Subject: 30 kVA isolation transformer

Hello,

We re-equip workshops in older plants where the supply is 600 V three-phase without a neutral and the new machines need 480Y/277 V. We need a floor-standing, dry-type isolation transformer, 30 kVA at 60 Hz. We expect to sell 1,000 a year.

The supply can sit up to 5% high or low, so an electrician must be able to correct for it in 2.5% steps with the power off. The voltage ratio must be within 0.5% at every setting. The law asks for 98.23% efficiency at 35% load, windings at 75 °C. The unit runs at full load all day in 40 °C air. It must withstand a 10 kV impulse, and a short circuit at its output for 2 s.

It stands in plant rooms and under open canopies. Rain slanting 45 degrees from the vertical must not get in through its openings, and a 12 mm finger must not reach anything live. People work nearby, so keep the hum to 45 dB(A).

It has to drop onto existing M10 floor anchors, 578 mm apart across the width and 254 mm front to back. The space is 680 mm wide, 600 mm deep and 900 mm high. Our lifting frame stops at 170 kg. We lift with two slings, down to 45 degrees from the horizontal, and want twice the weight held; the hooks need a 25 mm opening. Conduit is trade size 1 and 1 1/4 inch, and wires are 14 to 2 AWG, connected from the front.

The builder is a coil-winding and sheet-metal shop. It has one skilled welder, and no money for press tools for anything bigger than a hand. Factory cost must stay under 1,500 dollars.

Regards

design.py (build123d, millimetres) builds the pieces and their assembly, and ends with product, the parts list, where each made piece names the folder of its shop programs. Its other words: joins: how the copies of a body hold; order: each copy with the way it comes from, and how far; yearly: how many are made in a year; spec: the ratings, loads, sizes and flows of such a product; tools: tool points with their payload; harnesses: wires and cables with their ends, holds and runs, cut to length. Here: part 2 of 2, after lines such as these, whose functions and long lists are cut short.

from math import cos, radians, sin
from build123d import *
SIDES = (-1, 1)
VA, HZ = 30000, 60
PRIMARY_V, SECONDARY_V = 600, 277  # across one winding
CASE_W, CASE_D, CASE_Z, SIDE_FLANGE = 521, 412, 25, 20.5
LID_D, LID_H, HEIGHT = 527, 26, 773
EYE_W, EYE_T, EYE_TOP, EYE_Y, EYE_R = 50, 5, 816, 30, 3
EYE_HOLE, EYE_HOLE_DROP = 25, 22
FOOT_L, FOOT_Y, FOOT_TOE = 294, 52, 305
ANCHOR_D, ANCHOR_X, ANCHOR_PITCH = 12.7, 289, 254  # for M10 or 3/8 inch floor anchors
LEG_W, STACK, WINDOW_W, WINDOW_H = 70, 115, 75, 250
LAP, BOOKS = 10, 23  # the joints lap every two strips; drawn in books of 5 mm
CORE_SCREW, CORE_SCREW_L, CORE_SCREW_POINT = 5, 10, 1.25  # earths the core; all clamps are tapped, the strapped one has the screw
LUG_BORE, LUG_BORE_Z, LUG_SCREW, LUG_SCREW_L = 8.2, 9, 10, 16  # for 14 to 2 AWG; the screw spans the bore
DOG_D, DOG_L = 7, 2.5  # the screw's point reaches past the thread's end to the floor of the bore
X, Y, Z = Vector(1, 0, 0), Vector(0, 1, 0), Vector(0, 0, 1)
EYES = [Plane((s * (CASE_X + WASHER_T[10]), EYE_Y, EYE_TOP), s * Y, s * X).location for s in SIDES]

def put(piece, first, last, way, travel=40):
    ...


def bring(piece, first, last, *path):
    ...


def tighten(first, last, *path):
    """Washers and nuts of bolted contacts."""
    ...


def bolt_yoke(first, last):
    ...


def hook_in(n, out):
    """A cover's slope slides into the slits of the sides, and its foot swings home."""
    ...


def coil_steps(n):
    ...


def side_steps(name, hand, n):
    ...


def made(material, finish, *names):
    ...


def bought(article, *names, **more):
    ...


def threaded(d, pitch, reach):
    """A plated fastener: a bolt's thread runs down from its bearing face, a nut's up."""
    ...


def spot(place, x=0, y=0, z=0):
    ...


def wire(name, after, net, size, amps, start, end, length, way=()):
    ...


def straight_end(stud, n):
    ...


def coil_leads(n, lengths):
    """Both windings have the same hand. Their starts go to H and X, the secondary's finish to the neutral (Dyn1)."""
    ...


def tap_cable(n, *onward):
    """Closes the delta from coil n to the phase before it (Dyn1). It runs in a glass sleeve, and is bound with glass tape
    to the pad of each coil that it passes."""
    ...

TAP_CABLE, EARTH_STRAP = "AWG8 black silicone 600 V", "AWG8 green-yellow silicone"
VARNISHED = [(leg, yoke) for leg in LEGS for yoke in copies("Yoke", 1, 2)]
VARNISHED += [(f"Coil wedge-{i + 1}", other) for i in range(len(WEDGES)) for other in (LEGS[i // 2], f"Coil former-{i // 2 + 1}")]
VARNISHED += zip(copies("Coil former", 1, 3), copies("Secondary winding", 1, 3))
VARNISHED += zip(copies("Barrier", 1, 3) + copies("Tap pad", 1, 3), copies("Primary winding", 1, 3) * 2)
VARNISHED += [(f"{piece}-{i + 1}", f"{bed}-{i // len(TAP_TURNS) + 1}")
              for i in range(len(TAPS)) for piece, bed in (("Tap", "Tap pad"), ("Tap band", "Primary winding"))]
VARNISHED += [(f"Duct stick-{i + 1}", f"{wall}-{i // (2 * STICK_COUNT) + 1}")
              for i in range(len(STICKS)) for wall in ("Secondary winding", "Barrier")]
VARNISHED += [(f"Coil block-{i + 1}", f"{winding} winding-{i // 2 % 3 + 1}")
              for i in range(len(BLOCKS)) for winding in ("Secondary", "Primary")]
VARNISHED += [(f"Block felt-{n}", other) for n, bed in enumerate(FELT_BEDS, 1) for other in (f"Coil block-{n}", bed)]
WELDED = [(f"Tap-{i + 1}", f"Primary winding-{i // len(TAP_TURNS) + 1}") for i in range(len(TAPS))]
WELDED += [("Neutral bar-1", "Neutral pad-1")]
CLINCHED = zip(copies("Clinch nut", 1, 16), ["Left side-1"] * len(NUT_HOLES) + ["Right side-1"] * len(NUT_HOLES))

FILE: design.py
CORE_STEPS = [
    {"put": ["Core clamp-1"]}, put("Yoke", 1, 1, Y),
    put("Outer leg", 1, 2, Z, LEG_W + 2 * LAP), put("Middle leg", 1, 1, Z, LEG_W),  # laid up with the yoke
    put("Core clamp", 3, 3, Y), *bolt_yoke(1, 4), put("Core screw", 1, 1, -Y),
    put("Block bridge", 1, 2, Z, 400), put("Block felt", 1, 6, Z, 400), put("Coil block", 1, 6, Z, 400),
    {"put": ["@coil 1", "@coil 2", "@coil 3"], "from": Z, "travel": 400}, put("Coil wedge", 1, 6, Z, 400),
    put("Coil block", 7, 12, Z, 100), put("Block felt", 7, 12, Z, 100), put("Block bridge", 3, 4, Z, 100),
    put("Yoke", 2, 2, Z, 100),  # laced in strip by strip
    put("Core clamp", 2, 2, Z, 100), put("Core clamp", 4, 4, Z, 100), *bolt_yoke(5, 8),
    put("Tie plate", 1, 4, Z, 400), put("Clamp bond", 1, 1, -X), put("Board bracket", 1, 2, -Y, 80),
    bring("Tie bolt", 1, 2, -80 * Y, -80 * Z), put("Tie bolt", 3, 4, -Y, 80), put("Tie nut", 1, 4, Y),
    put("Tie bolt", 5, 8, Y, 80), put("Tie nut", 5, 8, -Y), put("Head washer", 20, 20, -Z), put("Earth stud", 1, 1, -Z),
    put("Terminal board", 1, 1, -Y), put("Board washer", 1, 2, -Y), put("Board bolt", 1, 2, -Y), put("Board nut", 1, 2, Y),
    put("Head washer", 1, 7, Y), put("Pad bolt", 1, 7, Y),
    {"put": ["@neutral"], "path": [-20 * Y, 5 * Z, -120 * Y]}, put("Terminal pad", 1, 6, -Y, 80), *tighten(1, 7, -20 * Y),
    put("Head washer", 22, 24, -Z, 50), put("Terminal stud", 1, 3, -Z, 60),
    bring("Head washer", 17, 19, -40 * Y), bring("Tap stud", 1, 3, -20 * Z, -40 * Y),
    bring("Ring terminal", 1, 3, 20 * Z, -40 * Y), put("Angled ring terminal", 1, 3, Z),
    *tighten(17, 19, 20 * Z, -40 * Y), *tighten(22, 24, 20 * Z),
    put("Lug", 1, 6, -Y), put("Neutral lug", 1, 1, -Y), put("Head washer", 8, 14, -Y), put("Lug bolt", 1, 7, -Y, 50),
    *tighten(8, 14, 20 * Y), put("Wire screw", 1, 8, -Y)]
TO_CLAMP_STUD, TO_PAN_STUD = (15 * Z, -40 * Y, -80 * Z, -CASE_D / 2 * Y), (50 * Z, -CASE_D / 2 * Y)
ORDER = [
    *[coil_steps(n) for n in (1, 2, 3)],
    {"group": "neutral", "steps": [{"put": ["Neutral pad-1"]}, put("Neutral bar", 1, 1, -Z)]},
    {"group": "core and coils", "steps": CORE_STEPS},
    side_steps("Left side", -1, 1), side_steps("Right side", 1, 9),  # the nuts are pressed in before coating
    {"put": ["Base pan-1"]}, put("Head washer", 21, 21, -Z, 20), put("Earth stud", 2, 2, -Z, 25),
    put("Earth bar", 1, 1, Z), put("Head washer", 15, 16, -Z, 20), put("Earth bolt", 1, 2, -Z),
    *tighten(15, 16, 20 * Z), put("Wire screw", 9, 12, Z),
    put("Foot", 1, 1, -X, 80), {"put": ["@Left side"], "from": -X, "travel": 80},
    put("Foot bolt", 1, 4, -X), bring("Foot nut", 1, 4, 80 * X, HEIGHT * Z),
    put("Foot", 2, 2, X, 80), {"put": ["@Right side"], "from": X, "travel": 80},
    put("Foot bolt", 5, 8, X), bring("Foot nut", 5, 8, -80 * X, HEIGHT * Z),
    put("Isolator", 1, 4, Z), put("Mount bolt", 1, 4, -Z, 50), {"put": ["@core and coils"], "from": Z, "travel": HEIGHT},
    *[bring(piece, n, n + 1, 60 * Z, end * CASE_D / 2 * Y) for n, end in zip((1, 3), SIDES)
      for piece in ("Isolator bush", "Isolator washer", "Mount washer", "Mount nut")],
    bring("Ring terminal", 4, 4, *TO_CLAMP_STUD), bring("Ring terminal", 5, 5, *TO_PAN_STUD),
    *tighten(20, 20, *TO_CLAMP_STUD), *tighten(21, 21, *TO_PAN_STUD),
    put("Lid", 1, 1, Z, 80), put("Case screw", 13, 14, -X), put("Case screw", 15, 16, X),
    put("Spacing washer", 1, 2, -X), put("Lifting eye", 1, 1, -X), put("Lifting bolt", 1, 2, -X),
    bring("Lifting nut", 1, 2, 40 * X, CASE_D * Y),
    put("Spacing washer", 3, 4, X), put("Lifting eye", 2, 2, X), put("Lifting bolt", 3, 4, X),
    bring("Lifting nut", 3, 4, -40 * X, CASE_D * Y),
    hook_in(2, Y), put("Case screw", 7, 12, Y), hook_in(1, -Y), put("Case screw", 1, 6, -Y)]

GREY = "#9ba3af paint"  # ANSI 61 powder coat
product = {
    "name": "Dry-type isolation transformer 30 kVA",
    "yearly": 1000,
    "pieces": {
        **made("steel DC01", GREY, "Lid", "Cover", "Left side", "Right side"),
        **made("galvanised steel DX51D", GREY, "Base pan"),  # the unpainted earth lands keep their zinc
        **made("mild steel S235", GREY, "Foot"),
        **made("structural steel S355", GREY, "Lifting eye"),
        # Unpainted, so that their bolted joints and the earth strap's seat conduct
        **made("mild steel S235", "zinc steel", "Core clamp", "Block bridge", "Tie plate", "Clamp bond", "Board bracket"),
        **made("grain-oriented electrical steel", "steel", "Yoke", "Outer leg", "Middle leg"),
        **made("insulation winding", "#eadfae plastic", "Coil former", "Barrier", "Tap band"),
        **made("mica sheet", "#c9bfa5 plastic", "Tap pad"),
        **made("G10 laminate", "#b9c48f plastic", "Coil wedge", "Insulating washer"),
        **made("filament-wound GRP", "#b9c48f plastic", "Bolt sleeve"),
        **made("aluminium winding", "#d9a441 plastic", "Secondary winding", "Primary winding"),
        **made("pultruded GRP", "#e8e4d4 plastic", "Duct stick"),
        **made("pultruded GRP", "#b5261c plastic", "Coil block"),
        **made("felt", "#eadfae felt", "Block felt"),  # aramid felt, which the varnish sets hard
        **made("GPO-3 laminate", "#b5261c plastic", "Terminal board"),
        **made("aluminium 1350", "tin", "Tap", "Terminal pad", "Neutral pad", "Neutral bar"),  # temper H16
        **made("aluminium 6101-T6", "tin", "Lug", "Neutral lug", "Earth bar"),
        **made("rubber CR", "black rubber", "Isolator", "Isolator bush", "Isolator washer"),
        **bought("CLINCH M6", "Clinch nut"),
        **bought("dog point set screw ISO 4028 M10x16", "Wire screw", grams=6, **threaded(LUG_SCREW, 1.5, DOG_L - LUG_SCREW_L)),
        **bought("cup point set screw ISO 4029 M5x10", "Core screw", grams=1,
                 **threaded(CORE_SCREW, 0.8, CORE_SCREW_POINT - CORE_SCREW_L)),
        **bought("ISO4017 M6x16", "Tap stud"),
        **bought("ISO4017 M6x20", "Terminal stud", "Earth stud"),
        **bought("ISO4017 M6x25", "Lug bolt"),
        **bought("ISO4017 M6x35", "Pad bolt", "Earth bolt"),
        **bought("ISO4017 M8x25", "Tie bolt"),
        **bought("ISO4017 M8x30", "Board bolt"),
        **bought("ISO4017 M8x150", "Clamp bolt"),
        **bought("ISO4017 M10x25", "Lifting bolt"),
        **bought("ISO4017 M10x40", "Mount bolt"),
        **bought("ISO4032 M6", "Contact nut"),
        **bought("ISO4032 M8", "Clamp nut"),
        **bought("ISO7040 M10", "Mount nut"),
        **bought("crimp ring terminal AWG8 M6", "Ring terminal", material="copper ETP", finish="tin", grams=4),
        **bought("crimp ring terminal AWG8 M6, 90 degrees", "Angled ring terminal", material="copper ETP", finish="tin", grams=5),
        **bought("large washer ISO 7093 M6", "Head washer", "Nut washer", material="mild steel S235", finish="zinc steel", grams=2.8),
        **bought("large washer ISO 7093 M8", "Board washer", "Yoke washer", material="mild steel S235", finish="zinc steel", grams=6.2),
        **bought("large washer ISO 7093 M10", "Spacing washer", "Mount washer", material="mild steel S235", finish="zinc steel", grams=12),
        **bought("conical washer DIN 6796 M6", "Contact washer", material="spring steel", finish="zinc steel", grams=1.4),
        **bought("conical washer DIN 6796 M8", "Clamp washer", material="spring steel", finish="zinc steel", grams=3.1),
        # Serrations lock against the hum and cut through the powder coat, bonding each panel to the earth bar
        **bought("serrated slotted hexagon washer head screw M6x10", "Case screw", grams=4.5, **threaded(6, 1, -10)),
        **bought("serrated flange bolt DIN 6921 M8x20", "Foot bolt", grams=15, **threaded(8, 1.25, -20)),
        **bought("serrated flange nut DIN 6923 M8", "Foot nut", "Tie nut", "Board nut", grams=7, **threaded(8, 1.25, 8)),
        **bought("serrated flange nut DIN 6923 M10", "Lifting nut", grams=11, **threaded(10, 1.5, 10)),
    },
    "joins": [[*pair, how] for how, pairs in (("glue", VARNISHED), ("weld", WELDED), ("press", CLINCHED)) for pair in pairs],
    "order": ORDER,
    "harnesses": [
        *coil_leads(1, (88, 107, 65)), *coil_leads(2, (106, 116, 83)), *coil_leads(3, (88, 106, 70)),
        tap_cable(1, 147, "coil 2", 147, "coil 3", 105), tap_cable(2, 145), tap_cable(3, 118),
        wire("Earth strap", "Ring terminal-5", "PE", EARTH_STRAP, 0, straight_end("Earth stud-1", 4), straight_end("Earth stud-2", 5),
             200, [(-172, -85, 135), (-180, -100, 60)])],
    "spec": {
        "volts": PRIMARY_V, "amps": 28.9, "hz": HZ, "ka": 1.0, "bil_kv": 10, "watts_lost": 945, "cooling": "AN",
        "ip": 23,
        "size": [2 * FOOT_TOE, LID_D, EYE_TOP], "grams": 151000,
        "mates": [["Lug-1", "lug M6"], ["Lug-2", "lug M6"], ["Neutral lug-1", "lug M6"], ["Earth stud-2", "stud M6"],
                  ["Tap stud-1", "stud M6"], ["Terminal stud-2", "stud M6"], ["Foot-1", f"holes {ANCHOR_PITCH}"],
                  ["Left side-1", "conduit knockouts"], ["Right side-1", "conduit knockouts"]],
        "swap": {"pull": Z, "grip": "Lifting eye-1", "release": "floor anchors", "live": False, "tools": True},
        "loads": [{"on": f"Lifting eye-{n}", "newtons": 2100, "way": Z - at.z_axis.direction,  # twice the weight, slings at 45 degrees
                   "at": spot(at, 0, EYE_HOLE / 2 - EYE_HOLE_DROP, EYE_T / 2)} for n, at in enumerate(EYES, 1)]},
}
